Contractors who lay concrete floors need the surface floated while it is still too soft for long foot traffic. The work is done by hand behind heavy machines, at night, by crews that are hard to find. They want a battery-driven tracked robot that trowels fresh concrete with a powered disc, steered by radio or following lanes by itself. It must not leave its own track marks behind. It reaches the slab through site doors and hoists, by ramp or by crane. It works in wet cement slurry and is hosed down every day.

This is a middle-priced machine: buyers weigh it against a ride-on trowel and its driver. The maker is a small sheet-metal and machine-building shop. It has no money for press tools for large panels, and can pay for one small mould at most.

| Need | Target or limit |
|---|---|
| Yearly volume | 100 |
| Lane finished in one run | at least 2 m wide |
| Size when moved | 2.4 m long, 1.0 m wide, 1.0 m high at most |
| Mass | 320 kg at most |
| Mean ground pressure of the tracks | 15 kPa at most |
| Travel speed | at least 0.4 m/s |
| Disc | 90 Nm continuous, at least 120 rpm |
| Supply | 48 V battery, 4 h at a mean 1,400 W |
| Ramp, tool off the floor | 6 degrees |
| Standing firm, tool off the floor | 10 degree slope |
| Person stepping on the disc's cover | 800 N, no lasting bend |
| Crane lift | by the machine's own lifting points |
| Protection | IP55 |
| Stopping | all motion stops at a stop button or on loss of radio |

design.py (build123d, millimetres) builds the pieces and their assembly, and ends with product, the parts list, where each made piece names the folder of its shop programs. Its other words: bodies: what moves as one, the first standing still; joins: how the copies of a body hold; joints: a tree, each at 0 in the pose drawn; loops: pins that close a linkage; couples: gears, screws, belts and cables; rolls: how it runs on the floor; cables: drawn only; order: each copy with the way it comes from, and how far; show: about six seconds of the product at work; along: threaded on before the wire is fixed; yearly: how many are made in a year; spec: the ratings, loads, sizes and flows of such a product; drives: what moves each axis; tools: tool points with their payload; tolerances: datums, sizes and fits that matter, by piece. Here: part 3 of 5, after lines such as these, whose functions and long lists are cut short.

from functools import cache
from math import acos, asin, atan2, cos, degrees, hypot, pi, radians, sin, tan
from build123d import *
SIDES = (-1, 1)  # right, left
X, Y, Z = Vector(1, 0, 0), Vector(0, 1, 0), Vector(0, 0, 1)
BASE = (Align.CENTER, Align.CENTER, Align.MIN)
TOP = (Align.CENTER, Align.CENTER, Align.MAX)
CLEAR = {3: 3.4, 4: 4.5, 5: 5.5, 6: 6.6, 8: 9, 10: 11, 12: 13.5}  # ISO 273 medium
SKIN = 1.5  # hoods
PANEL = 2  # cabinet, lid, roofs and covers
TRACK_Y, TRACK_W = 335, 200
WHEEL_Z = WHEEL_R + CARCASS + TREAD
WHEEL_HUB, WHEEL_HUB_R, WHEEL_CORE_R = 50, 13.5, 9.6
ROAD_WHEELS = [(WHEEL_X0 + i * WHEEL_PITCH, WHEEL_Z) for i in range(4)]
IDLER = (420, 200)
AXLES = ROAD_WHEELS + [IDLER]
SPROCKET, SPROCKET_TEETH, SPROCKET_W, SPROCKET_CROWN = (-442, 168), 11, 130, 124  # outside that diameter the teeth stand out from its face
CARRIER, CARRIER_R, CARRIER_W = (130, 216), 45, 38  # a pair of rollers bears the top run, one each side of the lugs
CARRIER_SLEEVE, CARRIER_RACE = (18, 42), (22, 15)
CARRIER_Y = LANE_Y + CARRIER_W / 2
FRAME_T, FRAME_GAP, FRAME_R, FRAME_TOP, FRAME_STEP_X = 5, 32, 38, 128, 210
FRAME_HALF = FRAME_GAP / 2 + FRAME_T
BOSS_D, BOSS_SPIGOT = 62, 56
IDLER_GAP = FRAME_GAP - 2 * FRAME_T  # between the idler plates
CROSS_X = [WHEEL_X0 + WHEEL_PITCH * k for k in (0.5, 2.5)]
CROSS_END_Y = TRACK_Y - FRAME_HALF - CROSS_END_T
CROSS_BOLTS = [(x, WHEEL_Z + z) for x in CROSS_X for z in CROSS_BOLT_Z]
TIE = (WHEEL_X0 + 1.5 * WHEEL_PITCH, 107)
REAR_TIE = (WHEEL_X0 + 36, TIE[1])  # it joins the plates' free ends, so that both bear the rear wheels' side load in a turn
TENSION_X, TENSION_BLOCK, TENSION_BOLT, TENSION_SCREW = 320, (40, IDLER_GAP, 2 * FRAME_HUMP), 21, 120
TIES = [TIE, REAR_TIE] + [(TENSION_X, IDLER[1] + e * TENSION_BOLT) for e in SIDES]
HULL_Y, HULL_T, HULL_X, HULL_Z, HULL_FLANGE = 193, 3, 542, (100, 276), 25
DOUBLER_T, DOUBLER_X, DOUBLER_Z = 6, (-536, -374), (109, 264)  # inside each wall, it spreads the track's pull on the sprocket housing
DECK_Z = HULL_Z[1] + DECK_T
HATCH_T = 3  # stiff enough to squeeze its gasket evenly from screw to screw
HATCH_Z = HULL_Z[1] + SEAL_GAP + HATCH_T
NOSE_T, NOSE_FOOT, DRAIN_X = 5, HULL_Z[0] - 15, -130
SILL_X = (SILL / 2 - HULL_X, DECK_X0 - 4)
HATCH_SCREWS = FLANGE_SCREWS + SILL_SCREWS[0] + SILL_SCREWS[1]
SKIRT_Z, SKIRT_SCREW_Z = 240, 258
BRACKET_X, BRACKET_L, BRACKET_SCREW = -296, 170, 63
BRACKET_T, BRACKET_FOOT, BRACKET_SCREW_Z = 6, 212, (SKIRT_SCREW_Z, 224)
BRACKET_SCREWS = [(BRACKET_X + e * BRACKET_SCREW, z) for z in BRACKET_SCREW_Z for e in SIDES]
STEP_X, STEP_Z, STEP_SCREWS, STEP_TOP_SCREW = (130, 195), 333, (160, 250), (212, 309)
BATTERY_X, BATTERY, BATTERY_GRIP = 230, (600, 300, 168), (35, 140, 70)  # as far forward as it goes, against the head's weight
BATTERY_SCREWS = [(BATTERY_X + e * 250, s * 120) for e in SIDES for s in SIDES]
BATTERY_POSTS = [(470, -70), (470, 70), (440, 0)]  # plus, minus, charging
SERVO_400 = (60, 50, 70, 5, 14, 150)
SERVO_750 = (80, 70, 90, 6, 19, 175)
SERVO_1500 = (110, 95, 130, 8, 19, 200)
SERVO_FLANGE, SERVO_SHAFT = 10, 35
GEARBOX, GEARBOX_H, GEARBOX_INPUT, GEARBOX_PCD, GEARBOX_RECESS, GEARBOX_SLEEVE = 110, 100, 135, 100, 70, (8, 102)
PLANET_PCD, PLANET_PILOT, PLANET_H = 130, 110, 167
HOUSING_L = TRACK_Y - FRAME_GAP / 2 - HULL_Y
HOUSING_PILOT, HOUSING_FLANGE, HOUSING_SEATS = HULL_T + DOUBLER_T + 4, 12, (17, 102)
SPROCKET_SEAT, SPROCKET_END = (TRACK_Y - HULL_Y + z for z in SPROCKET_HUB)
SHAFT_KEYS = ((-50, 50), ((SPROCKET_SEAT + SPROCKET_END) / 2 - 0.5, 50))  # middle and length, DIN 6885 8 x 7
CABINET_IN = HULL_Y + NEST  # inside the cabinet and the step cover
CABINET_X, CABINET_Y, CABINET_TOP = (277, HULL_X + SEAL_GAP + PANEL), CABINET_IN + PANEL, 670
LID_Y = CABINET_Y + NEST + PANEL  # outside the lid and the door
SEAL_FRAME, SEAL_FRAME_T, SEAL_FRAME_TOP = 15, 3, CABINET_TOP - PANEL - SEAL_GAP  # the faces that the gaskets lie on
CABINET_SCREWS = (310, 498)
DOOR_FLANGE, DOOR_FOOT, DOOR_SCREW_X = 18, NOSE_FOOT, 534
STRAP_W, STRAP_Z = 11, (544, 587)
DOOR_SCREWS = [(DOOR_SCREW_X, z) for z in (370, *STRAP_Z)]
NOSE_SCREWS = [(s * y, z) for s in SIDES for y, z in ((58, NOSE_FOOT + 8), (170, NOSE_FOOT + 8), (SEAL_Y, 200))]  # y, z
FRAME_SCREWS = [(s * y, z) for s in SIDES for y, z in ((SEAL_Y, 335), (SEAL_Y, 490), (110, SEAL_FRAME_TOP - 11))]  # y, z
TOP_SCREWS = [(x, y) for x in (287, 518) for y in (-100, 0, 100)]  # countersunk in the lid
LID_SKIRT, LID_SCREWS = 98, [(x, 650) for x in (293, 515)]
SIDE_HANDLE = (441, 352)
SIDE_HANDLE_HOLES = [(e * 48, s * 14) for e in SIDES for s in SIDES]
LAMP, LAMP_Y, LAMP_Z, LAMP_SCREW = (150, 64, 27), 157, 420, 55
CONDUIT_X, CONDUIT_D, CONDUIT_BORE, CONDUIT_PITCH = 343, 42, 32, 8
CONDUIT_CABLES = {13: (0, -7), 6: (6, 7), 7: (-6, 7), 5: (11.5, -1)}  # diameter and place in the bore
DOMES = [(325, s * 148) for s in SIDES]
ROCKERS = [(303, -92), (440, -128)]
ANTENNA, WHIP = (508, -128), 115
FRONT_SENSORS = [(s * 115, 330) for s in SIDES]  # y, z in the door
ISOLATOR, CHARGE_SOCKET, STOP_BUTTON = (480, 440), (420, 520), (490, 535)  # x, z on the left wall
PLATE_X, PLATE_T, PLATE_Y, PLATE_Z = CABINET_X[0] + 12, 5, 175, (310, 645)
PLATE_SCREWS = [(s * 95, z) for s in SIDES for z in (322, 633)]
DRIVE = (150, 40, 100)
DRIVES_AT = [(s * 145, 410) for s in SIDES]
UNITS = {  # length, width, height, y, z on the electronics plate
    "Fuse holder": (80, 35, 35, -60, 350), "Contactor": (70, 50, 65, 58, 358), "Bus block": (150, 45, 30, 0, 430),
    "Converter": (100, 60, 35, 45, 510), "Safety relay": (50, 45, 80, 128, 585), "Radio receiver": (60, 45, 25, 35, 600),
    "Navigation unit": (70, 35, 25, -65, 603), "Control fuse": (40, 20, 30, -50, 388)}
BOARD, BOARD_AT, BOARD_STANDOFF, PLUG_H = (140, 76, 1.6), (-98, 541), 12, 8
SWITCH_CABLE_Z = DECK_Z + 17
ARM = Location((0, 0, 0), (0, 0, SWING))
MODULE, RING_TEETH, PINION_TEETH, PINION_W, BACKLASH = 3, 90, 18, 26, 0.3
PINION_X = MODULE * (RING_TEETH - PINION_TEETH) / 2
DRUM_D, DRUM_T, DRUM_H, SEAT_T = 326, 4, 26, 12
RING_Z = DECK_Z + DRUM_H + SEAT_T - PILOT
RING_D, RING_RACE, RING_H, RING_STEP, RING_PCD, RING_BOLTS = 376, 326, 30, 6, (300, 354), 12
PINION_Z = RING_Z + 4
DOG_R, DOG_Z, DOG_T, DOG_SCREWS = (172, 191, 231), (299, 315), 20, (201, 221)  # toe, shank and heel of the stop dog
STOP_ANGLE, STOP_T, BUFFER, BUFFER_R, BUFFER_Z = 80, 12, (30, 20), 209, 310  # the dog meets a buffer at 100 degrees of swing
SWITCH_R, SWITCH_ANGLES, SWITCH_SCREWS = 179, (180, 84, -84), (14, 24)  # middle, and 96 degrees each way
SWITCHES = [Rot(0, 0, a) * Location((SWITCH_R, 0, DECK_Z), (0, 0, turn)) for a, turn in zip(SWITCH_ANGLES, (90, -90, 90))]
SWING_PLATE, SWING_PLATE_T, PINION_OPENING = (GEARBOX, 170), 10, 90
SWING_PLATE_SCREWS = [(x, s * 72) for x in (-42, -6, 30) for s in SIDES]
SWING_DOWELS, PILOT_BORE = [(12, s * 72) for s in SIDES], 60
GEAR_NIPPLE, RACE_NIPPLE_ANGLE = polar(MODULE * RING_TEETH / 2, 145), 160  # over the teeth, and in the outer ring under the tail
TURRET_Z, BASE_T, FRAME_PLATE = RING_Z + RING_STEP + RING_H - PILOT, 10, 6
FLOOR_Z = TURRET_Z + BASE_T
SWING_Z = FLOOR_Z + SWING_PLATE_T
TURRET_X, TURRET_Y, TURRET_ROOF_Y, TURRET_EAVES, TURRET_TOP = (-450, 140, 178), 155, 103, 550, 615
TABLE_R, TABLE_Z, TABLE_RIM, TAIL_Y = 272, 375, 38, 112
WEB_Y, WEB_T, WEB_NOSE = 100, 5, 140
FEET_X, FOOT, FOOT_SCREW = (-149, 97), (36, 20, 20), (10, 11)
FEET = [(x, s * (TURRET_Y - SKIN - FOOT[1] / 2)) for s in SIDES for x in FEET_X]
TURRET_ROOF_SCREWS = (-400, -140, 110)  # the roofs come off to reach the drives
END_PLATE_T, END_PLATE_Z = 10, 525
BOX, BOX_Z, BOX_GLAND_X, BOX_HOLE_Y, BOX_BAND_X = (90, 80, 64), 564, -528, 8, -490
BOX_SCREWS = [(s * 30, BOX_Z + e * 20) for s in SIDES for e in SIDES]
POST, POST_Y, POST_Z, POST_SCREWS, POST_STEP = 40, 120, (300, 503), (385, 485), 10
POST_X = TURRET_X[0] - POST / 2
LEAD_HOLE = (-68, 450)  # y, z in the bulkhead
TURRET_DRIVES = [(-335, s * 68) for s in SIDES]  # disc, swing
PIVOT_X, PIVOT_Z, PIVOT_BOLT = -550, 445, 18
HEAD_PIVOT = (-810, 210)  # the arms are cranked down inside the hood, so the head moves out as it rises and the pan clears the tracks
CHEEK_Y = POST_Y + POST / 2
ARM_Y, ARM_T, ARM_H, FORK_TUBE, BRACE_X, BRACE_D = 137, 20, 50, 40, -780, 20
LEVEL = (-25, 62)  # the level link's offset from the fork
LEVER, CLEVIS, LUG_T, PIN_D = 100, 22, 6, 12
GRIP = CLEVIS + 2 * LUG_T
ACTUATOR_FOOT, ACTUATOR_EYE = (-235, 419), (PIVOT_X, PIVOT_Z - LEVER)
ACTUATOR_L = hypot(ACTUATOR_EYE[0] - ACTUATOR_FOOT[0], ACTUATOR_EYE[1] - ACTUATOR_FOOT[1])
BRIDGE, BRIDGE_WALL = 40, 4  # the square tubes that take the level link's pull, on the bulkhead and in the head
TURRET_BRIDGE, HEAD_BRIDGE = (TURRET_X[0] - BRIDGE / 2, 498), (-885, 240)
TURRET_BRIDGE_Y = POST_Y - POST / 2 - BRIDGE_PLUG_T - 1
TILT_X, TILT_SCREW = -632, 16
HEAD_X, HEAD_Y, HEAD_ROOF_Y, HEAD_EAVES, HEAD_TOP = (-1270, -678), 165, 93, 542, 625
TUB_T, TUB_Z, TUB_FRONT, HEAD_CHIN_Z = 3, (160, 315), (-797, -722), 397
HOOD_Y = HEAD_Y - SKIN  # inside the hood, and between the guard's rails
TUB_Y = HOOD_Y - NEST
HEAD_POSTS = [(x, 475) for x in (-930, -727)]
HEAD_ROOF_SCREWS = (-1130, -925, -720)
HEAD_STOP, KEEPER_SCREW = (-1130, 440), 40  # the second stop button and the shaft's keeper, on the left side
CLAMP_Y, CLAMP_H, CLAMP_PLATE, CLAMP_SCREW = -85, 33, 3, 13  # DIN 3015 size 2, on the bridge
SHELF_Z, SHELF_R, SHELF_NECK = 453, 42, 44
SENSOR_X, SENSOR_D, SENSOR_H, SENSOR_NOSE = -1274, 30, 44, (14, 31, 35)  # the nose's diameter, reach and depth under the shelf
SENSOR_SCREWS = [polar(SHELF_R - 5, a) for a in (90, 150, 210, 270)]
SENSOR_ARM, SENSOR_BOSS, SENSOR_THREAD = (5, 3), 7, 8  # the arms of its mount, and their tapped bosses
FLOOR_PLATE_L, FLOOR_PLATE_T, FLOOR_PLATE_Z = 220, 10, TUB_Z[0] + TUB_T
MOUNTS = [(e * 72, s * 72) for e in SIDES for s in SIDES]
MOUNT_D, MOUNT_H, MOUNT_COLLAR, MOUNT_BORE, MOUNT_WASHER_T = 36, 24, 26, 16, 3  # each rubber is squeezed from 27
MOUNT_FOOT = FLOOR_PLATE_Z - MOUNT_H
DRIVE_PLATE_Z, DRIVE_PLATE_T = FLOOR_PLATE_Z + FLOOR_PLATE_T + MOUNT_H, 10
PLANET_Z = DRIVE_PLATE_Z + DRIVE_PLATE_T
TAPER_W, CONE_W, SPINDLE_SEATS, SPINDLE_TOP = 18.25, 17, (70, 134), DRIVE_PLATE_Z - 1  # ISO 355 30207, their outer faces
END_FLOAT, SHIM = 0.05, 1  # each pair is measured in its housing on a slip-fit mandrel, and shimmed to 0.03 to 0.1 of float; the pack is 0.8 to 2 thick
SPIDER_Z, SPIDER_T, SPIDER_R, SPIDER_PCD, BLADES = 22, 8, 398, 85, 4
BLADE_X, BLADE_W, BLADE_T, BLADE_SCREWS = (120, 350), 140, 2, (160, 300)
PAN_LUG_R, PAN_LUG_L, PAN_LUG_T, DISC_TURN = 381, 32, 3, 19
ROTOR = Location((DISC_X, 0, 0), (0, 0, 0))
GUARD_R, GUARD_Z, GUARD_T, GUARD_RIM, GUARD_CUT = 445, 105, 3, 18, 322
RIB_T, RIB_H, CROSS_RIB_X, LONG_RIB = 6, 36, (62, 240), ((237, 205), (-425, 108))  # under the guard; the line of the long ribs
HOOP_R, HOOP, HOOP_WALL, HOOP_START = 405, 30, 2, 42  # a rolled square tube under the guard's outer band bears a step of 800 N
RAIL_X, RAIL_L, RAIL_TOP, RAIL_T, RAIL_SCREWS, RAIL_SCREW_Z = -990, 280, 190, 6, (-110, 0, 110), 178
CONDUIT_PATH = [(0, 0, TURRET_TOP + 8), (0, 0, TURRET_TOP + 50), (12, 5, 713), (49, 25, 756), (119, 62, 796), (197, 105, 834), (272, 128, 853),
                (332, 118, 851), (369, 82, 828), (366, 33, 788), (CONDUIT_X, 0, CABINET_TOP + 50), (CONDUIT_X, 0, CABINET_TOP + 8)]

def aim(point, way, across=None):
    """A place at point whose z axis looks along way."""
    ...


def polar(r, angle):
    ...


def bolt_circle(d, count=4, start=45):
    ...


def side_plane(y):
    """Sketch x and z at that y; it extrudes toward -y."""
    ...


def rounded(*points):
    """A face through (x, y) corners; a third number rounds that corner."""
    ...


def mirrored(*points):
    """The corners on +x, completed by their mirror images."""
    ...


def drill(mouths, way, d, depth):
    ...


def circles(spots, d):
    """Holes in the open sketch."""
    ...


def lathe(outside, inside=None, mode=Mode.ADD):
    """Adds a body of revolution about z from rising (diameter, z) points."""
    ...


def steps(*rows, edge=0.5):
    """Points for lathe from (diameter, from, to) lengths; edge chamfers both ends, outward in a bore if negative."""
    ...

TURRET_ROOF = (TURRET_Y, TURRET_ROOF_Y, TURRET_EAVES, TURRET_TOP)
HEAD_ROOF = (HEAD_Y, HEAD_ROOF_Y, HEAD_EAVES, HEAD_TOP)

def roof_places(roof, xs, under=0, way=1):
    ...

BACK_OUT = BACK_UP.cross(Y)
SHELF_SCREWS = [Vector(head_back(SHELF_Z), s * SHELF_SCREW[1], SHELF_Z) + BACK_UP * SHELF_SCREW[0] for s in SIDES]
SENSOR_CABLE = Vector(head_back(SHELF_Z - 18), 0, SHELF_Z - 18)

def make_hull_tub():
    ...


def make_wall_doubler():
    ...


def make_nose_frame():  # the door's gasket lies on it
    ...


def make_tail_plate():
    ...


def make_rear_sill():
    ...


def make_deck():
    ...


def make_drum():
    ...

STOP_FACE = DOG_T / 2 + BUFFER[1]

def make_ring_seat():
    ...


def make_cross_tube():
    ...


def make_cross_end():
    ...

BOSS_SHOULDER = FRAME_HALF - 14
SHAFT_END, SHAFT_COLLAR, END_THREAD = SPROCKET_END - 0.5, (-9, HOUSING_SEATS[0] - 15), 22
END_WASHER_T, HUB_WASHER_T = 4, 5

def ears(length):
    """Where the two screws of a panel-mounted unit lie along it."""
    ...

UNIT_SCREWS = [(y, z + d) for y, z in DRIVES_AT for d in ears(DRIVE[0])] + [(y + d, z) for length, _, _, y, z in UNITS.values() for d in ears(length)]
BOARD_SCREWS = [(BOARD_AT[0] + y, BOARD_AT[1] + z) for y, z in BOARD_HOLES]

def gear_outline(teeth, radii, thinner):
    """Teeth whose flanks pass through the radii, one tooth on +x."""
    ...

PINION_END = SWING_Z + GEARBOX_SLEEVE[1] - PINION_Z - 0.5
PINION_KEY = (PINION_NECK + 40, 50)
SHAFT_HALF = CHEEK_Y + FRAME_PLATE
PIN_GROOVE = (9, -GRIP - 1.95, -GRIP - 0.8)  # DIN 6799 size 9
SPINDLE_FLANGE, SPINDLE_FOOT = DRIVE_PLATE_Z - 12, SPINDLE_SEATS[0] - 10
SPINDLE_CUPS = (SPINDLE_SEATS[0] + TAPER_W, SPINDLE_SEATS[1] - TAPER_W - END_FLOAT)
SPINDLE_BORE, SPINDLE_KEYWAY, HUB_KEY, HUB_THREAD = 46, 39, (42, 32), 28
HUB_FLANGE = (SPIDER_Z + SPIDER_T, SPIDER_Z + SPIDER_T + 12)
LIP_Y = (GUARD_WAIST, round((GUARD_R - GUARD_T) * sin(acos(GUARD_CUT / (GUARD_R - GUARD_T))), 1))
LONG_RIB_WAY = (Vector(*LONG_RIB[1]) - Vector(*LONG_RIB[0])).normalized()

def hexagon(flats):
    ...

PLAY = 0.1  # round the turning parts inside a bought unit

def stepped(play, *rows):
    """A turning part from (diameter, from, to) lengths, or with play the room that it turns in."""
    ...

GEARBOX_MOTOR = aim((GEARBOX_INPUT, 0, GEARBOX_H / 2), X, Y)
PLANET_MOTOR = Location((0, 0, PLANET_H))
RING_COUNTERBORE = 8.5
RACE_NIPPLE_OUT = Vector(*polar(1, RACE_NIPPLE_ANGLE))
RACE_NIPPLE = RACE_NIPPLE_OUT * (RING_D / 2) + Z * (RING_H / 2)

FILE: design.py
@cache
def make_slewing_inner():
    r = MODULE * RING_TEETH / 2
    with BuildPart() as ring:
        with BuildSketch():
            Circle(RING_RACE / 2 - 0.05)
            add(gear_outline(RING_TEETH, [r + MODULE * k for k in (-0.8, 0.2, 1.25)], 0), mode=Mode.SUBTRACT)
            circles(bolt_circle(RING_PCD[0], RING_BOLTS, 0), CLEAR[8])
        extrude(amount=RING_H)
        drill([(x, y, RING_H) for x, y in bolt_circle(RING_PCD[0], RING_BOLTS, 0)], -Z, 14, RING_COUNTERBORE)
    return ring.part


@cache
def make_slewing_outer():
    with BuildPart() as ring:
        lathe(steps((RING_D, 0, RING_H), edge=1), steps((RING_RACE, 0, RING_H), edge=0))
        drill([(x, y, RING_H) for x, y in bolt_circle(RING_PCD[1], RING_BOLTS, 15)], -Z, 8, 20)
        drill([RACE_NIPPLE], -RACE_NIPPLE_OUT, 6, 8)
    return ring.part


@cache
def make_grease_nipple():  # DIN 71412 A
    with BuildPart() as nipple:
        extrude(hexagon(7), 3)
        lathe([(6, -5.5), (6, 3), (4.6, 4.5), (4.6, 6), (6.5, 7.5), (6.5, 8.5), (4, 10.5)])
        drill([(0, 0, -5.5)], Z, 2, 16)
    return nipple.part


@cache
def make_dowel(d, length):  # ISO 2338
    with BuildPart() as dowel:
        lathe(steps((d, 0, length)))
    return dowel.part


ACTUATOR_MOTOR, ACTUATOR_PLUG = 52, Vector(85, 0, 55)


def actuator_eye(z, way):
    extrude(side_plane(0) * rounded(*mirrored((13, z + way * 32), (13, z - way * 13, 13))), CLEVIS / 2 - 0.5, both=True)
    drill([(0, -CLEVIS / 2, z)], Y, PIN_D, CLEVIS)


@cache
def make_actuator_case():
    with BuildPart() as case:
        actuator_eye(0, 1)
        with BuildSketch(Plane.XY.offset(32)):
            add(rounded((-24, -30, 22), (ACTUATOR_PLUG.X, -30, 28), (ACTUATOR_PLUG.X, 30, 28), (-24, 30, 22)))
        extrude(amount=46)
        lathe(steps((38, 78, 250), (41, 250, 262), edge=0))
        with Locations((ACTUATOR_MOTOR, 0, 78)):
            Cylinder(27, 92, align=BASE)
        drill([(0, 0, 262)], -Z, 20.1, 262 - (ACTUATOR_L - 206))
    return case.part


@cache
def make_actuator_rod():
    with BuildPart() as rod:
        actuator_eye(ACTUATOR_L, -1)
        lathe(steps((20, ACTUATOR_L - 190, ACTUATOR_L - 30)))
    return rod.part


@cache
def make_rubber_mount():  # one half; its collar stands in the floor plate and takes the disc's torque
    with BuildPart() as mount:
        lathe(steps((MOUNT_COLLAR, -FLOOR_PLATE_T / 2, 0), (MOUNT_D, 0, MOUNT_H), edge=0), steps((MOUNT_BORE, -FLOOR_PLATE_T / 2, MOUNT_H), edge=0))
    return mount.part


@cache
def make_mount_sleeve():
    with BuildPart() as sleeve:
        lathe(steps((MOUNT_D + 4, -MOUNT_WASHER_T, 0), (MOUNT_BORE, 0, DRIVE_PLATE_Z - MOUNT_FOOT), edge=0), steps((8.5, -MOUNT_WASHER_T, DRIVE_PLATE_Z - MOUNT_FOOT), edge=0))
    return sleeve.part


@cache
def make_buffer():
    with BuildPart() as buffer:
        lathe(steps((8, -10, 0), (BUFFER[0], 0, BUFFER[1]), edge=1))
    return buffer.part


SWITCH_H, SWITCH_SEAT, SWITCH_END = 12, 8.5, 31


@cache
def make_swing_switch():
    with BuildPart() as switch:
        with BuildSketch():
            add(rounded((-9, -9, 3), (SWITCH_END, -9, 3), (SWITCH_END, 9, 3), (-9, 9, 3)))
            circles([(x, 0) for x in SWITCH_SCREWS], CLEAR[3])
        extrude(amount=SWITCH_H)
        drill([(x, 0, SWITCH_SEAT) for x in SWITCH_SCREWS], Z, 6, SWITCH_H)
    return switch.part


@cache
def make_battery():
    with BuildPart() as battery:
        Box(*BATTERY, align=BASE)
        fillet(battery.edges().filter_by(Axis.Z), 8)
        with Locations(*[(x - BATTERY_X, y, BATTERY[2]) for x, y in BATTERY_POSTS]):
            Cylinder(12, 14, align=BASE)
        drill([(x - BATTERY_X, y, 0) for x, y in BATTERY_SCREWS], Z, 8, 16)
        with Locations((BATTERY[0] / 2, 0, BATTERY[2] / 2)):  # a recessed grip draws it out
            Box(*BATTERY_GRIP, align=(Align.MAX, Align.CENTER, Align.CENTER), mode=Mode.SUBTRACT)
        with Locations(aim((BATTERY[0] / 2 - 6, 0, BATTERY[2] / 2), Y)):
            Cylinder(5, BATTERY_GRIP[1])
    return battery.part


@cache
def make_drain_plug():
    with BuildPart() as plug:
        extrude(hexagon(22), 8)
        lathe([(16, -10), (16, 0)])
        drill([(0, 0, -10)], Z, 8, 15)
        drill([(0, -11, 4)], Y, 2, 22)
    return plug.part


EAR_T, TERMINAL_H = 3, 8


@cache
def make_unit(length, width, height, fins=0):
    """A panel-mounted electrical unit: case, two ears, a terminal strip on top, and cooling fins along one side."""
    with BuildPart() as unit:
        with BuildSketch():
            RectangleRounded(length + 26, min(width, 30), 4)
            circles([(x, 0) for x in ears(length)], CLEAR[4])
        extrude(amount=EAR_T)
        Box(length, width, height - TERMINAL_H, align=BASE)
        Box(length - 6, width - 12, height, align=BASE)
        if fins:
            with Locations(*[(0, width / 2, 12 + k * (height - 28) / (fins - 1)) for k in range(fins)]):
                Box(length, 10, 4, mode=Mode.SUBTRACT)
    return unit.part


HANDLE_T, BAIL, BAIL_RISE = 3, 9, 15
SIDE_HANDLE_HINGE = Vector(0, 12, HANDLE_T + 5.5)


@cache
def make_side_handle():
    with BuildPart() as handle:
        with BuildSketch():
            RectangleRounded(114, 44, 6)
            circles(SIDE_HANDLE_HOLES, CLEAR[5])
        extrude(amount=HANDLE_T)
        with Locations(aim(SIDE_HANDLE_HINGE, X)):
            Cylinder(7, 62)
        with BuildSketch(Plane(SIDE_HANDLE_HINGE, X, (0, sin(radians(BAIL_RISE)), cos(radians(BAIL_RISE))))):
            add(rounded(*mirrored((40, BAIL / 2, 4), (40, -48, 12))))
            add(rounded(*mirrored((40 - BAIL, -BAIL / 2), (40 - BAIL, -38, 6))), mode=Mode.SUBTRACT)
        extrude(amount=BAIL / 2, both=True)
    return handle.part


LAMP_SEAT = 4


@cache
def make_lamp():
    with BuildPart() as lamp:
        Box(*LAMP, align=BASE)
        chamfer(lamp.edges().group_by(Axis.Z)[-1], 9)
        drill([(e * LAMP_SCREW, 0, 0) for e in SIDES], Z, CLEAR[4], LAMP_SEAT)
        drill([(e * LAMP_SCREW, 0, LAMP_SEAT) for e in SIDES], Z, 8, LAMP[2])
    return lamp.part


@cache
def make_dome():
    with BuildPart() as dome:
        with BuildSketch(Plane.XZ):
            add(rounded((0, -12), (6, -12), (6, 0), (24, 0), (24, 5), (22, 5), (20, 32, 19), (0, 32)))
        revolve(axis=Axis.Z)
    return dome.part


@cache
def make_antenna():
    with BuildPart() as antenna:
        lathe([(12, -12), (12, 0), (30, 0), (30, 5), (16, 12), (12, 22), (8, 24)])
        with Locations(aim((0, 0, 16), Y)):  # its whip, folded flat over the lid
            Cylinder(1.5, WHIP, align=BASE)
            with Locations((0, 0, WHIP)):
                Cylinder(2.5, 10, align=TOP)
    return antenna.part


@cache
def make_rocker():
    with BuildPart() as rocker:
        Box(21, 15, 2, align=BASE)
        Box(15.4, 12.7, 11, align=TOP)
        for e in SIDES:  # the spring arms that catch under the lid
            arm = [(7, -11), (9.4, -11), (10.1, -PANEL - 0.05), (9.5, -PANEL - 0.05), (9.5, -0.3), (8.8, -0.3), (8.7, -10), (7, -10)]
            extrude(side_plane(0) * rounded(*[(e * x, z) for x, z in arm]), 4, both=True)
        Box(7.8, 4.8, 17, align=TOP)
        extrude(side_plane(0) * rounded((-8, 2), (8, 2), (8, 5), (-8, 3)), 5, both=True)
    return rocker.part


STOP_DEPTH, ISOLATOR_DEPTH, SOCKET_DEPTH, FRONT_SENSOR_DEPTH = 45, 40, 30, 55


@cache
def make_stop_button():
    with BuildPart() as button:
        lathe([(22, -STOP_DEPTH), (22, 0), (30, 0), (30, 12), (20, 14), (20, 20), (40, 22), (40, 30), (28, 35)])
    return button.part


@cache
def make_front_sensor():
    with BuildPart() as sensor:
        lathe(steps((30, -FRONT_SENSOR_DEPTH, 0), (38, 0, 5), edge=1))
        drill([(0, 0, 5)], -Z, 24, 2)
    return sensor.part


@cache
def make_isolator():
    with BuildPart() as isolator:
        lathe(steps((22, -ISOLATOR_DEPTH, 0), (56, 0, 14), edge=1))
        with Locations((0, 0, 14)):
            Box(12, 48, 18, align=BASE)
    return isolator.part


@cache
def make_charge_socket():
    with BuildPart() as socket:
        lathe(steps((22, -SOCKET_DEPTH, 0), (36, 0, 4), (30, 4, 18), edge=1))
    return socket.part


GLAND_STOP, GLAND_THREAD = 8, 14
GLAND_CLAW = GLAND_STOP + CONDUIT_PITCH + 1.5  # it catches in the conduit's second groove
GLAND_BODY, GLAND_COLLAR = [(40, -GLAND_THREAD), (40, 0), (58, 0), (58, 8), (70, 10), (70, 34), (64, 38)], [(54, 39), (52, 48)]
GLAND_SOCKET = [(CONDUIT_BORE, GLAND_STOP), (CONDUIT_D + 0.2, GLAND_STOP), (CONDUIT_D + 0.2, GLAND_CLAW), (CONDUIT_D - 1.4, GLAND_CLAW),
                (CONDUIT_D + 0.2, GLAND_CLAW + 2.5), (CONDUIT_D + 0.2, 47), (CONDUIT_D + 2, 48)]
SWIVEL = ((50, 5, 38), (56, 12, 20))  # the socket's shank, and the flange that keeps it in the body


def gland_body(outside, inside, way):
    """A ribbed body with a seal that grips each cable; way is -1 where the conduit has turned them over."""
    with BuildPart() as gland:
        lathe(outside, [(CONDUIT_BORE, -GLAND_THREAD), *inside])
        with BuildSketch():
            Circle(CONDUIT_BORE / 2 + 1)
            for d, (x, y) in CONDUIT_CABLES.items():
                circles([(way * x, y)], d + 0.4)
        extrude(amount=-GLAND_THREAD)
        with Locations((0, 0, 10)):
            with PolarLocations(36, 10):
                Cylinder(4, 28, align=BASE, mode=Mode.SUBTRACT)
    return gland.part


@cache
def make_conduit_gland():
    return gland_body(GLAND_BODY + GLAND_COLLAR, GLAND_SOCKET, 1)


@cache
def make_swivel_gland():  # the ring that seals its socket is left out
    with BuildPart() as gland:
        add([gland_body(GLAND_BODY, [(CONDUIT_BORE, GLAND_BODY[-1][1])], -1)])
        add(stepped(PLAY, *SWIVEL), mode=Mode.SUBTRACT)
    return gland.part


@cache
def make_swivel_socket():  # it holds the conduit, and the gland turns round it with the turret
    (shank, foot, _), (flange, low, high) = SWIVEL
    with BuildPart() as socket:
        lathe([*steps((shank, foot, low), (flange, low, high), (shank, high, GLAND_COLLAR[0][1]), edge=0), *GLAND_COLLAR], [(CONDUIT_BORE, foot), *GLAND_SOCKET])
    return socket.part


def conduit_line():
    inner = CONDUIT_PATH[1:-1]
    return Wire([Edge.make_line(*CONDUIT_PATH[:2]), Edge.make_spline([Vector(p) for p in inner], [Z, -Z], scale=False), Edge.make_line(*CONDUIT_PATH[-2:])])


@cache
def make_conduit():
    line = conduit_line()
    count = 2 * round(line.length / CONDUIT_PITCH)
    places = [(line.position_at(k / count), line.tangent_at(k / count)) for k in range(count + 1)]
    hoop = lambda d, at, way: Wire.make_circle(d / 2, Plane(at, Y.cross(way).normalized(), way))
    outer = [hoop(CONDUIT_D - 4 * (k % 2), *place) for k, place in enumerate(places)]
    inner = [hoop(CONDUIT_BORE, *place) for place in places[::2]]
    walls = [Face.make_surface_from_curves(a.edge(), b.edge()) for hoops in (outer, inner) for a, b in zip(hoops, hoops[1:])]
    with BuildPart() as conduit:
        add(Solid(Shell(walls + [Face(outer[k], [inner[k]]) for k in (0, -1)])).fix())
    return conduit.part


@cache
def make_grommet(hole, wall, bore):
    with BuildPart() as grommet:
        lathe([(hole + 1, -wall - 2), (hole + 3, -wall), (hole, -wall), (hole, 0), (hole + 6, 0), (hole + 4, 2)], [(bore, -wall - 2), (bore, 2)])
    return grommet.part


BOX_WALL, BOX_BACK = 5, 8


@cache
def make_junction_box():
    band = BOX_BAND_X - TURRET_X[0] + END_PLATE_T
    with BuildPart() as box:
        Box(*BOX, align=(Align.MAX, Align.CENTER, Align.CENTER))
        fillet(box.edges().filter_by(Axis.X), 4)
        with BuildSketch(Plane.YZ.offset(band)):  # the flange of its cover, with two screw lugs
            RectangleRounded(BOX[1] + 5, BOX[2] + 5, 6)
            with Locations(*[(s * 26, BOX[2] / 2 + 5) for s in SIDES]):
                Circle(5)
        extrude(amount=4, both=True)
        with Locations(*[aim((band, s * 26, BOX[2] / 2 + 6), X) for s in SIDES]):
            Cylinder(3, 20)
        with Locations((-BOX_BACK, 0, 0)):
            Box(BOX[0] - BOX_BACK - 3, BOX[1] - 2 * BOX_WALL, BOX[2] - 6, align=(Align.MAX, Align.CENTER, Align.CENTER), mode=Mode.SUBTRACT)
        drill([(0, y, z - BOX_Z) for y, z in BOX_SCREWS], -X, 5, BOX_BACK)
        drill([(0, BOX_HOLE_Y, 0)], -X, 26, BOX_BACK)
        drill([(BOX_GLAND_X - TURRET_X[0] + END_PLATE_T, -BOX[1] / 2, 0)], Y, 32, BOX_WALL)
    return box.part


@cache
def make_cable_gland():
    with BuildPart() as gland:
        extrude(hexagon(40), 16)
        lathe([(32, -BOX_WALL), (32, 16), (34, 16), (28, 24)])
        drill([(0, 0, -BOX_WALL)], Z, 24, 12)
        drill([(0, 0, 0)], Z, 15.2, 24)  # its seal grips the disc motor's cable
    return gland.part


LEADS = [polar(2.2, 120 * k - 90) for k in range(3)]  # y, z of the switch leads in their gland


@cache
def make_lead_gland():
    with BuildPart() as gland:
        extrude(hexagon(20), 5)
        lathe([(16, -8), (16, 5), (19, 5), (19, 18), (14, 22)])
        drill([(x, y, -8) for x, y in LEADS], Z, 3.4, 30)
    return gland.part


@cache
def make_cable_bush():
    with BuildPart() as bush:
        lathe(steps((26.4, -FRAME_PLATE - END_PLATE_T - BOX_BACK, 0), (32, 0, 2)), steps((17, -FRAME_PLATE - END_PLATE_T - BOX_BACK, 2), edge=-1))
    return bush.part


@cache
def make_clamp_plate():
    with BuildPart() as plate:
        Box(30, 44, CLAMP_PLATE, align=BASE)
        with Locations(*[(0, s * CLAMP_SCREW, 0) for s in SIDES]):
            Cylinder(6, 9, align=BASE)
            Cylinder(3, 9, align=BASE, mode=Mode.SUBTRACT)
    return plate.part


@cache
def make_cable_clamp():
    with BuildPart() as clamp:
        Box(30, 42, CLAMP_H, align=BASE)
        drill([(-15, 0, CLAMP_H / 2)], X, 15.2, 30)
        for d, depth in ((12.2, 6.5), (CLEAR[6], CLAMP_H)):
            drill([(0, s * CLAMP_SCREW, 0) for s in SIDES], Z, d, depth)
    return clamp.part


TILT = (44, 24, 12)


@cache
def make_tilt_sensor():
    with BuildPart() as sensor:
        with BuildSketch():
            RectangleRounded(*TILT[:2], 4)
            circles([(e * TILT_SCREW, 0) for e in SIDES], CLEAR[5])
        extrude(amount=TILT[2])
    return sensor.part


@cache
def make_tilt_lamp():
    with BuildPart() as lamp:
        lathe([(14, 0), (13, 3), (7, 6)])
    return lamp.part


@cache
def make_obstacle_sensor():
    nose, reach, depth = SENSOR_NOSE
    with BuildPart() as sensor:
        Cylinder(SENSOR_D / 2, SENSOR_H, align=TOP)
        fillet(sensor.edges().sort_by(Axis.Z)[0], 2)
        with Locations(aim((0, 0, -depth), -X)):
            Cylinder(nose / 2, reach, align=BASE)
        with BuildSketch():
            for spot in SENSOR_SCREWS:
                SlotArc(Edge.make_line((0, 0), spot), SENSOR_ARM[0])
        extrude(amount=-SENSOR_ARM[1])
        with Locations(*SENSOR_SCREWS):
            Cylinder(SENSOR_BOSS / 2, SENSOR_THREAD, align=TOP)
        drill([(x, y, 0) for x, y in SENSOR_SCREWS], -Z, 3, SENSOR_THREAD)
    return sensor.part


# Where the copies stand. Paired pieces are listed right side first.

def at(x=0, y=0, z=0, turn=0):
    return Location((x, y, z), (0, 0, turn))


def on_arm(places):
    return [ARM * place for place in places]


def on_sides(spots, y):
    """Screw places at (x, z) on both faces at -y and +y, looking outward."""
    return [aim((x, s * y, z), Y * s, X) for s in SIDES for x, z in spots]


def inside_sides(spots, y):
    return [aim((x, s * y, z), Y * -s, X) for s in SIDES for x, z in spots]


def within(places, *offsets):
    return [place * offset for place in places for offset in offsets]


def servo_screws(seats, servo):
    return within(seats, *[at(x, y, SERVO_FLANGE) for x, y in bolt_circle(servo[2])])


def axle_ends(out):
    """Both ends of every axle, so far out from the middle of its track."""
    return [aim((x, s * TRACK_Y + e * out, z), Y * e, X) for s in SIDES for x, z in AXLES for e in SIDES]


def frame_bolts(spots, out, way=1):
    return [aim((x, s * (TRACK_Y + out), z), Y * (s * way), X) for s in SIDES for x, z in spots]


HOME, FLIP = at(), Location((0, 0, 0), (180, 0, 0))
CARRIERS = [aim((CARRIER[0], s * (TRACK_Y + e * CARRIER_Y), CARRIER[1]), Y * (s * e), X) for s in SIDES for e in SIDES]
HOUSINGS = [aim((SPROCKET[0], s * HULL_Y, SPROCKET[1]), Y * s, -X) for s in SIDES]
TRACK_GEARBOXES = [aim((SPROCKET[0], s * (HULL_Y - HULL_T - DOUBLER_T), SPROCKET[1]), Y * -s, X) for s in SIDES]
TRACK_MOTORS = [aim(place.position, X, Y * -s) for place, s in zip(within(TRACK_GEARBOXES, GEARBOX_MOTOR), SIDES)]
SWING_GEARBOX = ARM * at(PINION_X, 0, SWING_Z, 180)
SWING_MOTOR = ARM * aim((PINION_X - GEARBOX_INPUT, 0, SWING_Z + GEARBOX_H / 2), -X, Z)
PINION = ARM * at(PINION_X, 0, PINION_Z)
SPINDLE = ARM * ROTOR
DISC = SPINDLE * at(turn=DISC_TURN)
DISC_GEARBOX = SPINDLE * at(z=PLANET_Z)
DISC_MOTOR = DISC_GEARBOX * PLANET_MOTOR * at(turn=-90)
ACTUATOR_WAY = Vector(ACTUATOR_EYE[0] - ACTUATOR_FOOT[0], 0, ACTUATOR_EYE[1] - ACTUATOR_FOOT[1]).normalized()
ACTUATOR = ARM * aim((ACTUATOR_FOOT[0], 0, ACTUATOR_FOOT[1]), ACTUATOR_WAY, Y.cross(ACTUATOR_WAY))
PIVOTS = [(PIVOT_X, PIVOT_Z), HEAD_PIVOT]
LEVEL_PIVOTS = [(x + LEVEL[0], z + LEVEL[1]) for x, z in PIVOTS]
BRIDGE_TOP = HEAD_BRIDGE[1] + BRIDGE / 2
KEEPER = ARM * aim((HEAD_PIVOT[0], TUB_Y, HEAD_PIVOT[1]), Y, -X)
CLAMP = ARM * at(HEAD_BRIDGE[0], CLAMP_Y, BRIDGE_TOP)
LUG_Y = (CLEVIS + LUG_T) / 2
BLADE_PLACES = [DISC * at(turn=360 * k / BLADES) for k in range(BLADES)]
PINS = on_arm([aim((x, -GRIP / 2, z), -Y, X) for x, z in [ACTUATOR_FOOT, ACTUATOR_EYE, *LEVEL_PIVOTS]])
BRACKETS = [at(BRACKET_X, s * (HULL_Y + BRACKET_T / 2)) for s in SIDES]
SIDE_HANDLES = [aim((SIDE_HANDLE[0], s * CABINET_Y, SIDE_HANDLE[1]), Y * s, X * -s) for s in SIDES]
STOPS = [at(turn=s * STOP_ANGLE) for s in SIDES]
WALL_UNITS = [aim((x, CABINET_Y, z), Y, X) for x, z in (ISOLATOR, CHARGE_SOCKET, STOP_BUTTON)]
HEAD_STOP_PLACE = ARM * aim((HEAD_STOP[0], HEAD_Y, HEAD_STOP[1]), Y, X)
LAMPS = [aim((CABINET_X[0], s * LAMP_Y, LAMP_Z), -X, Z) for s in SIDES]
RIB_Z = GUARD_Z - GUARD_T
PLATE_FACE = PLATE_X + PLATE_T
GLANDS = [at(CONDUIT_X, 0, CABINET_TOP), at(z=TURRET_TOP)]
TILT_SENSOR = ARM * aim((TILT_X, -ARM_Y - PANEL, PIVOT_Z), -Y, X)
ARM_BOLTS = [(POST_X, PIVOT_Z + e * PIVOT_BOLT) for e in SIDES]
HULL_SCREWS = [(x, SKIRT_SCREW_Z) for x in CABINET_SCREWS + STEP_SCREWS] + BRACKET_SCREWS
RAIL_SPOTS = [(RAIL_X + x, RAIL_SCREW_Z) for x in RAIL_SCREWS]
TENSION_TIP = IDLER[0] - BOSS_D / 2
END_WASHERS = within(HOUSINGS, at(z=SPROCKET_END)) + [PINION * at(z=PINION_END + 0.5)] + on_arm([aim((PIVOT_X, s * SHAFT_HALF, PIVOT_Z), Y * s) for s in SIDES])

AT = {
    "Hull tub": [HOME], "Tail plate": [HOME], "Nose frame": [HOME], "Deck": [HOME], "Drum": [at(z=DECK_Z)], "Ring seat": [ARM * at(z=DECK_Z + DRUM_H)],
    "Cross tube": [at(x, 0, WHEEL_Z) for x in CROSS_X],
    "Cross end": [aim((x, s * CROSS_END_Y, WHEEL_Z), Y * s, Z) for s in SIDES for x in CROSS_X],
    "Rear sill": [at(SILL_X[0], 0, HULL_Z[1])], "Front sill": [at(SILL_X[1], 0, HULL_Z[1])],
    "Stop bracket": [place * at(y=-s * (STOP_FACE + STOP_T / 2)) for s, place in zip(SIDES, STOPS)],
    "Wall doubler": [at(y=s * (HULL_Y - HULL_T - DOUBLER_T / 2)) for s in SIDES],
    "Hull nut": inside_sides(HULL_SCREWS, HULL_Y - HULL_T),
    "Drain plug": [at(DRAIN_X, 0, HULL_Z[0]) * FLIP], "Drain nut": [at(DRAIN_X, 0, HULL_Z[0] + HULL_T)],
    "Hatch nut": [at(x, y, HULL_Z[1] - HULL_T, 30) * FLIP for x, y in HATCH_SCREWS], "Hatch spacer": [at(x, y, HULL_Z[1]) for x, y in HATCH_SCREWS],
    "Hatch gasket": [at(z=HULL_Z[1])], "Hatch": [at(z=HATCH_Z - HATCH_T)],
    "Hatch screw": [at(x, y, HATCH_Z) for x, y in HATCH_SCREWS],
    "Lifting bracket": BRACKETS, "Side handle": SIDE_HANDLES,
    "Side handle screw": within(SIDE_HANDLES, *[at(x, y, HANDLE_T) for x, y in SIDE_HANDLE_HOLES]),
    "Handle nut": within(SIDE_HANDLES, *[at(x, y, -PANEL) * FLIP for x, y in SIDE_HANDLE_HOLES]),
    "Step cover": [HOME], "Step lug": [aim((STEP_TOP_SCREW[0], s * HULL_Y, STEP_TOP_SCREW[1]), Y * s, Z) for s in SIDES],
    "Skirt shim": [aim((x, s * HULL_Y, z), Y * s, Z) for s in SIDES for x, z in HULL_SCREWS[:4]], "Step sleeve": on_sides([STEP_TOP_SCREW], HULL_Y),
    "Cabinet screw": on_sides(HULL_SCREWS[:2], CABINET_Y), "Step screw": on_sides(HULL_SCREWS[2:4] + [STEP_TOP_SCREW], CABINET_Y),
    "Bracket screw": on_sides(BRACKET_SCREWS, HULL_Y + BRACKET_T),
    "Battery": [at(BATTERY_X, 0, HULL_Z[0] + HULL_T)],
    "Battery bolt": [aim((x, y, HULL_Z[0]), -Z) for x, y in BATTERY_SCREWS],

    "Track": [at(y=s * TRACK_Y) for s in SIDES],
    "Inner frame plate": [at(y=s * (TRACK_Y - FRAME_HALF + FRAME_T / 2)) for s in SIDES],
    "Outer frame plate": [at(y=s * (TRACK_Y + FRAME_HALF - FRAME_T / 2)) for s in SIDES],
    "Frame spacer": frame_bolts(CROSS_BOLTS + [TIE, REAR_TIE, CARRIER], -FRAME_GAP / 2),
    "Frame bolt": frame_bolts(CROSS_BOLTS, FRAME_HALF), "Tie bolt": frame_bolts(TIES, FRAME_HALF), "Tie nut": frame_bolts(TIES, -FRAME_HALF, -1),
    "Carrier roller": CARRIERS, "Carrier sleeve": CARRIERS, "Carrier spacer": within(CARRIERS, at(z=FRAME_HALF - CARRIER_Y)),
    "Carrier bolt": frame_bolts([CARRIER], -CARRIER_Y - CARRIER_SLEEVE[1] / 2, -1), "Carrier nut": frame_bolts([CARRIER], CARRIER_Y + CARRIER_SLEEVE[1] / 2),
    "Tension block": [at(TENSION_X, s * TRACK_Y, IDLER[1]) for s in SIDES],
    "Tension screw": [aim((TENSION_TIP - TENSION_SCREW, s * TRACK_Y, IDLER[1]), -X, Z) for s in SIDES],
    "Tension nut": [aim((TENSION_X - TENSION_BLOCK[0] / 2, s * TRACK_Y, IDLER[1]), -X, Z) for s in SIDES],
    "Idler plate": [at(IDLER[0], s * (TRACK_Y + e * (IDLER_GAP + FRAME_T) / 2), IDLER[1]) for s in SIDES for e in SIDES],
    "Wheel boss": frame_bolts(ROAD_WHEELS, 0), "Idler boss": frame_bolts([IDLER], 0), "Axle": frame_bolts(AXLES, 0),
    "Wheel bearing outer ring": axle_ends(BOSS_SHOULDER), "Wheel bearing inner ring": axle_ends(BOSS_SHOULDER),
    "Wheel": axle_ends(FRAME_HALF), "Wheel washer": axle_ends(FRAME_HALF + WHEEL_HUB), "Wheel bolt": axle_ends(FRAME_HALF + WHEEL_HUB + 2),
    "Sprocket housing": HOUSINGS, "Sprocket shaft": HOUSINGS, "Sprocket": within(HOUSINGS, at(z=TRACK_Y - HULL_Y)),
    "Shaft bearing outer ring": within(HOUSINGS, at(z=SHAFT_COLLAR[1]), at(z=HOUSING_SEATS[1])),
    "Shaft bearing inner ring": within(HOUSINGS, at(z=SHAFT_COLLAR[1]), at(z=HOUSING_SEATS[1])),
    "Bearing spacer": within(HOUSINGS, at(z=HOUSING_SEATS[0])), "Seal sleeve": within(HOUSINGS, at(z=HOUSING_SEATS[1] + 15)),
    "Shaft seal": within(HOUSINGS, at(z=HOUSING_L - 8)),
    "Gearbox key": within(HOUSINGS, at(8.5, 0, SHAFT_KEYS[0][0])) + [PINION * at(8.5, 0, PINION_KEY[0])],
    "Sprocket key": within(HOUSINGS, at(8.5, 0, SHAFT_KEYS[1][0])),
    "Housing screw": within(HOUSINGS, *[at(x, y, HOUSING_FLANGE) for x, y in bolt_circle(GEARBOX_PCD)]),
    "End washer": END_WASHERS, "End bolt": within(END_WASHERS + [KEEPER], at(z=END_WASHER_T)),
    "Track gearbox": TRACK_GEARBOXES, "Track gearbox output": within(TRACK_GEARBOXES, at(turn=180)), "Track gearbox input": TRACK_MOTORS,
    "Track motor": TRACK_MOTORS, "Track motor shaft": TRACK_MOTORS, "Track motor screw": servo_screws(TRACK_MOTORS, SERVO_750),

    "Cabinet": [HOME], "Cabinet lid": [HOME], "Cabinet door": [HOME], "Electronics plate": [HOME],
    "Top frame": [HOME], "Door frame": [HOME], "Lid gasket": [HOME], "Door gasket": [HOME], "Foot gasket": [HOME],
    "Cabinet nut": inside_sides(DOOR_SCREWS + LID_SCREWS, CABINET_IN),
    "Flange sleeve": on_sides(LID_SCREWS, CABINET_Y) + on_sides(DOOR_SCREWS, CABINET_Y),
    "Door strap": on_sides([(DOOR_SCREW_X, sum(STRAP_Z) / 2)], LID_Y),
    "Door screw": on_sides(DOOR_SCREWS[:1], LID_Y) + on_sides(DOOR_SCREWS[1:], LID_Y + SKIN), "Lid screw": on_sides(LID_SCREWS, LID_Y),
    "Nose screw": [aim((CABINET_X[1], y, z), X) for y, z in NOSE_SCREWS + FRAME_SCREWS],
    "Door spacer": [aim((HULL_X, y, z), X) for y, z in NOSE_SCREWS + FRAME_SCREWS],
    "Door frame nut": [aim((HULL_X - SEAL_FRAME_T, y, z), -X) for y, z in FRAME_SCREWS],
    "Top screw": [at(x, y, CABINET_TOP) for x, y in TOP_SCREWS], "Lid spacer": [at(x, y, SEAL_FRAME_TOP) for x, y in TOP_SCREWS],
    "Top frame nut": [at(x, y, SEAL_FRAME_TOP - SEAL_FRAME_T) * FLIP for x, y in TOP_SCREWS],
    "Front sensor": [aim((CABINET_X[1], y, z), X) for y, z in FRONT_SENSORS], "Front sensor nut": [aim((CABINET_X[1] - PANEL, y, z), -X) for y, z in FRONT_SENSORS],
    "Plate standoff": [aim((CABINET_X[0], y, z), X) for y, z in PLATE_SCREWS],
    "Plate screw": [aim((PLATE_FACE, y, z), X) for y, z in PLATE_SCREWS],
    "Servo drive": [aim((PLATE_FACE, y, z), X, Z * (1 if y > 0 else -1)) for y, z in DRIVES_AT] + on_arm([at(x, y, FLOOR_Z, 180 * (y < 0)) for x, y in TURRET_DRIVES]),
    **{name: [aim((PLATE_FACE, y, z), X, Y)] for name, (_, _, _, y, z) in UNITS.items()},
    "Unit screw": [aim((PLATE_FACE + EAR_T, y, z), X) for y, z in UNIT_SCREWS],
    "Drive screw": on_arm([at(x + d, y, FLOOR_Z + EAR_T) for x, y in TURRET_DRIVES for d in ears(DRIVE[0])]),
    "Board standoff": [aim((PLATE_X, y, z), X) for y, z in BOARD_SCREWS],
    "Controller board": [aim((PLATE_X + BOARD_STANDOFF, *BOARD_AT), X, Y)],
    "Board screw": [aim((PLATE_X + BOARD_STANDOFF + BOARD[2], y, z), X) for y, z in BOARD_SCREWS],
    "Warning lamp": LAMPS, "Lamp screw": within(LAMPS, *[at(e * LAMP_SCREW, 0, LAMP_SEAT) for e in SIDES]),
    "Lamp nut": within(LAMPS, *[at(e * LAMP_SCREW, 0, -PANEL) * FLIP for e in SIDES]),
    "Satellite antenna": [at(*spot, CABINET_TOP) for spot in DOMES], "Radio antenna": [at(*ANTENNA, CABINET_TOP)],
    "Antenna nut": [at(*spot, CABINET_TOP - PANEL, 30) * FLIP for spot in DOMES + [ANTENNA]],
    "Rocker switch": [at(*spot, CABINET_TOP, 90) for spot in ROCKERS],
    "Isolator": WALL_UNITS[:1], "Charge socket": WALL_UNITS[1:2], "Stop button": [WALL_UNITS[2], HEAD_STOP_PLACE],
    "Panel nut": within(WALL_UNITS, at(z=-PANEL) * FLIP) + [HEAD_STOP_PLACE * at(z=-SKIN) * FLIP],
    "Conduit gland": GLANDS[:1], "Swivel gland": GLANDS[1:], "Swivel socket": GLANDS[1:], "Gland nut": within(GLANDS, at(z=-PANEL) * FLIP), "Conduit": [HOME],
    "Lead gland": [aim((CABINET_X[0], 0, SWITCH_CABLE_Z), -X, -Y)], "Lead gland nut": [aim((CABINET_X[0] + PANEL, 0, SWITCH_CABLE_Z), X, Y)],
    "Bulkhead grommet": [ARM * aim((TURRET_X[0], *LEAD_HOLE), -X)], "Head grommet": [ARM * aim(SENSOR_CABLE, BACK_OUT)],
    "Cable bush": [ARM * aim((TURRET_X[0] + FRAME_PLATE, BOX_HOLE_Y, BOX_Z), X)],

    "Slewing inner ring": [ARM * at(z=RING_Z)], "Slewing outer ring": [ARM * at(z=RING_Z + RING_STEP)],
    "Inner ring screw": on_arm([at(x, y, RING_Z + RING_H - RING_COUNTERBORE) for x, y in bolt_circle(RING_PCD[0], RING_BOLTS, 0)]),
    "Outer ring screw": on_arm([at(x, y, FLOOR_Z) for x, y in bolt_circle(RING_PCD[1], RING_BOLTS, 15)]),
    "Swing buffer": [place * aim((BUFFER_R, -s * STOP_FACE, BUFFER_Z), Y * s) for s, place in zip(SIDES, STOPS)],
    "Swing switch": SWITCHES, "Switch screw": within(SWITCHES, *[at(x, 0, SWITCH_SEAT) for x in SWITCH_SCREWS]),
    "Turret base": [ARM], "Bulkhead": [ARM], "Turret web": on_arm([at(y=s * (WEB_Y + WEB_T / 2)) for s in SIDES]),
    "Turret bridge": [ARM * at(TURRET_BRIDGE[0], 0, TURRET_BRIDGE[1])],
    "Bridge plug": on_arm([aim((TURRET_BRIDGE[0], s * TURRET_BRIDGE_Y, TURRET_BRIDGE[1]), Y * s, X) for s in SIDES]),
    **{name: on_arm([at(x, s * LUG_Y, z) for s in SIDES]) for name, (x, z) in zip(("Level lug", "Head lug"), LEVEL_PIVOTS)},
    "Actuator lug": on_arm([at(ACTUATOR_FOOT[0], s * LUG_Y, ACTUATOR_FOOT[1]) for s in SIDES]),
    "Table post": on_arm([at(x, y, FLOOR_Z) for x, y in FEET]),
    "Stop dog": [ARM * at(turn=180)], "Dog screw": on_arm([at(-r, 0, FLOOR_Z) for r in DOG_SCREWS]),
    "Grease nipple": on_arm([aim(RACE_NIPPLE + Z * (RING_Z + RING_STEP), RACE_NIPPLE_OUT), at(*GEAR_NIPPLE, FLOOR_Z)]),
    "Swing plate": [ARM * at(PINION_X, 0, FLOOR_Z)], "Pilot ring": [SWING_GEARBOX], "Swing dowel": on_arm([at(PINION_X + x, y, TURRET_Z) for x, y in SWING_DOWELS]),
    "Swing plate screw": on_arm([at(PINION_X + x, y, SWING_Z) for x, y in SWING_PLATE_SCREWS]),
    "Swing gearbox": [SWING_GEARBOX], "Swing gearbox output": [SWING_GEARBOX * at(turn=180)], "Swing gearbox input": [SWING_MOTOR],
    "Swing motor": [SWING_MOTOR], "Swing motor shaft": [SWING_MOTOR], "Swing motor screw": servo_screws([SWING_MOTOR], SERVO_400),
    "Swing gearbox screw": within([SWING_GEARBOX], *[at(x, y, -SWING_PLATE_T) * FLIP for x, y in bolt_circle(GEARBOX_PCD)]),
    "Pinion": [PINION],
    "Turntable": [ARM], "Turntable rim": [ARM * at(z=TABLE_Z - TABLE_RIM)],
    "Hood foot": on_arm([at(x, y, TABLE_Z, 180 * (y < 0)) for x, y in FEET]),
    "Foot screw": on_arm([at(x, y, TABLE_Z + FOOT[2]) for x, y in FEET]),
    "Turret right side": [ARM], "Turret left side": [ARM], "Turret nose": [ARM], "Turret roof": [ARM],

    "Turret side screw": on_arm(on_sides([(x + e * FOOT_SCREW[0], TABLE_Z + FOOT_SCREW[1]) for x in FEET_X for e in SIDES], TURRET_Y)),
    "Turret roof screw": on_arm(roof_places(TURRET_ROOF, TURRET_ROOF_SCREWS)),
    "Turret roof nut": on_arm(roof_places(TURRET_ROOF, TURRET_ROOF_SCREWS, PANEL + SKIN, -1)),
    "End plate": [ARM], "Junction box": [ARM * at(TURRET_X[0] - END_PLATE_T, 0, BOX_Z)],
    "Box screw": on_arm([aim((TURRET_X[0] + FRAME_PLATE, y, z), X) for y, z in BOX_SCREWS]),
    "Cable gland": [ARM * aim((BOX_GLAND_X, -BOX[1] / 2, BOX_Z), -Y, Z)],

    "Post": on_arm([at(POST_X, s * POST_Y, POST_Z[0]) for s in SIDES]),
    "Post screw": on_arm([aim((TURRET_X[0] + FRAME_PLATE, s * POST_Y, z), X) for s in SIDES for z in POST_SCREWS]),
    "Pivot plate": on_arm([at(PIVOT_X, s * (CHEEK_Y + FRAME_PLATE / 2), PIVOT_Z) for s in SIDES]),
    "Pivot plate bolt": on_arm(on_sides(ARM_BOLTS, SHAFT_HALF)), "Pivot plate nut": on_arm(inside_sides(ARM_BOLTS, CHEEK_Y - POST)),
    "Lift arm": on_arm([at(PIVOT_X, s * (ARM_Y - ARM_T / 2), PIVOT_Z) for s in SIDES]),
    "Lift lever": on_arm([at(PIVOT_X, s * LUG_Y, PIVOT_Z) for s in SIDES]),
    "Fork tube": on_arm([aim((x, -ARM_Y, z), Y) for x, z in PIVOTS]), "Fork brace": [ARM * aim((BRACE_X, -ARM_Y, PIVOT_Z), Y)],
    "Fork bush": on_arm([aim((x, s * ARM_Y, z), Y * s) for x, z in PIVOTS for s in SIDES]),
    **{name: [ARM * aim((x, 0, z), Y)] for name, (x, z) in zip(("Pivot shaft", "Head shaft"), PIVOTS)},
    "Shaft keeper": [KEEPER], "Keeper screw": [KEEPER * at(0, KEEPER_SCREW, END_WASHER_T)], "Keeper nut": [KEEPER * at(0, KEEPER_SCREW, -TUB_T) * FLIP],
    "Level link": [ARM * at(LEVEL_PIVOTS[0][0], 0, LEVEL_PIVOTS[0][1])],
    "Link bush": on_arm([aim((x, -ARM_T / 2, z), Y) for x, z in LEVEL_PIVOTS]),
    "Link pin": PINS, "Pin clip": within(PINS, at(z=PIN_GROOVE[1] + 0.025)),
    "Lift actuator": [ACTUATOR], "Lift actuator rod": [ACTUATOR],
    "Sensor plate": [ARM * at(y=-ARM_Y)], "Tilt sensor": [TILT_SENSOR], "Tilt sensor lamp": [TILT_SENSOR * at(z=TILT[2])],
    "Tilt sensor screw": within([TILT_SENSOR], *[at(e * TILT_SCREW, 0, TILT[2]) for e in SIDES]),

    "Head tub": [ARM], "Head cheek": on_arm([at(y=s * (CHEEK_Y + FRAME_PLATE / 2)) for s in SIDES]),
    "Floor plate": [SPINDLE * at(z=FLOOR_PLATE_Z)], "Head bridge": [ARM * at(HEAD_BRIDGE[0], 0, HEAD_BRIDGE[1])],
    "Clamp plate": [CLAMP], "Cable clamp": [CLAMP * at(z=CLAMP_PLATE)], "Clamp screw": [CLAMP * at(0, s * CLAMP_SCREW, CLAMP_PLATE + CLAMP_H) for s in SIDES],
    "Hood post": on_arm(on_sides(HEAD_POSTS, SHAFT_HALF)),
    "Head right side": [ARM], "Head left side": [ARM], "Head back": [ARM], "Head roof": [ARM],
    "Head side screw": on_arm(on_sides(HEAD_POSTS, HEAD_Y)),
    "Head roof screw": on_arm(roof_places(HEAD_ROOF, HEAD_ROOF_SCREWS)),
    "Head roof nut": on_arm(roof_places(HEAD_ROOF, HEAD_ROOF_SCREWS, PANEL + SKIN, -1)),
    "Sensor shelf": [ARM], "Obstacle sensor": [ARM * at(SENSOR_X, 0, SHELF_Z)],
    "Shelf screw": on_arm([aim(spot + BACK_OUT * PANEL, BACK_OUT) for spot in SHELF_SCREWS]),
    "Shelf nut": on_arm([aim(spot - BACK_OUT * SKIN, -BACK_OUT) for spot in SHELF_SCREWS]),
    "Sensor screw": on_arm([at(SENSOR_X + x, y, SHELF_Z + PANEL) for x, y in SENSOR_SCREWS]),
    "Rubber mount": within([SPINDLE], *[at(x, y, DRIVE_PLATE_Z - MOUNT_H) for x, y in MOUNTS], *[at(x, y, FLOOR_PLATE_Z) * FLIP for x, y in MOUNTS]),
    "Mount sleeve": within([SPINDLE], *[at(x, y, MOUNT_FOOT) for x, y in MOUNTS]),
    "Mount nut": within([SPINDLE], *[at(x, y, MOUNT_FOOT - MOUNT_WASHER_T) * FLIP for x, y in MOUNTS]),
    "Upper mount screw": within([SPINDLE], *[at(x, y, PLANET_Z) for x, y in MOUNTS]),
    "Drive plate": [SPINDLE * at(z=DRIVE_PLATE_Z)], "Spindle housing": [SPINDLE], "Spindle": [DISC],
    "Spindle housing screw": within([SPINDLE], *[at(x, y, SPINDLE_FLANGE) * FLIP for x, y in bolt_circle(PLANET_PCD)]),
    "Taper bearing cup": within([SPINDLE], at(z=SPINDLE_CUPS[0]) * FLIP, at(z=SPINDLE_CUPS[1])),
    "Taper bearing cone": within([SPINDLE], at(z=SPINDLE_CUPS[0]) * FLIP, at(z=SPINDLE_CUPS[1] + END_FLOAT)),
    "Cone spacer": [SPINDLE * at(z=SPINDLE_SEATS[0] + CONE_W + SHIM)], "Shim pack": [SPINDLE * at(z=SPINDLE_SEATS[0] + CONE_W)],
    "Spindle seal": [SPINDLE * at(z=SPINDLE_FOOT + 1)],
    "Disc gearbox": [DISC_GEARBOX], "Disc gearbox output": [DISC * at(z=PLANET_Z)], "Disc gearbox input": [DISC_MOTOR],
    "Disc motor": [DISC_MOTOR], "Disc motor shaft": [DISC_MOTOR], "Disc motor screw": servo_screws([DISC_MOTOR], SERVO_1500),
    "Rotor hub": [DISC], "Hub key": [DISC * at(12.5, 0, HUB_KEY[0])],
    "Hub washer": [SPINDLE * at(z=SPIDER_Z) * FLIP], "Hub bolt": [SPINDLE * at(z=SPIDER_Z - HUB_WASHER_T) * FLIP],
    "Spider": [DISC * at(z=SPIDER_Z)], "Spider screw": within([DISC], *[at(x, y, HUB_FLANGE[1]) for x, y in bolt_circle(SPIDER_PCD)]),
    "Blade": BLADE_PLACES, "Blade screw": within(BLADE_PLACES, *[at(x, 0, SPIDER_Z - BLADE_T) * FLIP for x in BLADE_SCREWS]),
    "Pan": [DISC], "Pan lug": within(BLADE_PLACES, at(PAN_LUG_R)), "Pan bolt": within(BLADE_PLACES[::2], at(PAN_LUG_R, 0, SPIDER_Z + SPIDER_T + PAN_LUG_T)),
    "Guard": [SPINDLE], "Guard rim": [SPINDLE * at(z=GUARD_Z - GUARD_RIM, turn=180)],
    "Guard lip": [SPINDLE * at(GUARD_CUT - GUARD_T / 2, s * sum(LIP_Y) / 2, RIB_Z) for s in SIDES], "Guard hoop": [SPINDLE * at(z=RIB_Z, turn=HOOP_START)],
    "Guard rail": on_arm([at(RAIL_X, s * (HOOD_Y + RAIL_T / 2)) for s in SIDES]),
    "Middle rib": [SPINDLE * at(CROSS_RIB_X[0], 0, RIB_Z, 90)], "Front rib": [SPINDLE * at(CROSS_RIB_X[1], 0, RIB_Z, 90)],
    "Long rib": [SPINDLE * at(LONG_RIB[0][0], s * LONG_RIB[0][1], RIB_Z, degrees(atan2(s * LONG_RIB_WAY.Y, LONG_RIB_WAY.X))) for s in SIDES],
    "Rail screw": on_arm(on_sides(RAIL_SPOTS, HOOD_Y + RAIL_T)), "Rail nut": on_arm(inside_sides(RAIL_SPOTS, TUB_Y - TUB_T)),
}


if __name__ == "__main__":
    assembly = Compound(children=[
        *[place * make_hull_tub() for place in AT["Hull tub"]],  # Hull tub
        *[place * make_tail_plate() for place in AT["Tail plate"]],  # Tail plate
        *[place * make_wall_doubler() for place in AT["Wall doubler"]],  # Wall doubler
        *[place * make_nose_frame() for place in AT["Nose frame"]],  # Nose frame
        *[place * make_deck() for place in AT["Deck"]],  # Deck
        *[place * make_drum() for place in AT["Drum"]],  # Drum
        *[place * make_ring_seat() for place in AT["Ring seat"]],  # Ring seat
        *[place * make_cross_tube() for place in AT["Cross tube"]],  # Cross tube
        *[place * make_cross_end() for place in AT["Cross end"]],  # Cross end
        *[place * make_rear_sill() for place in AT["Rear sill"]],  # Rear sill
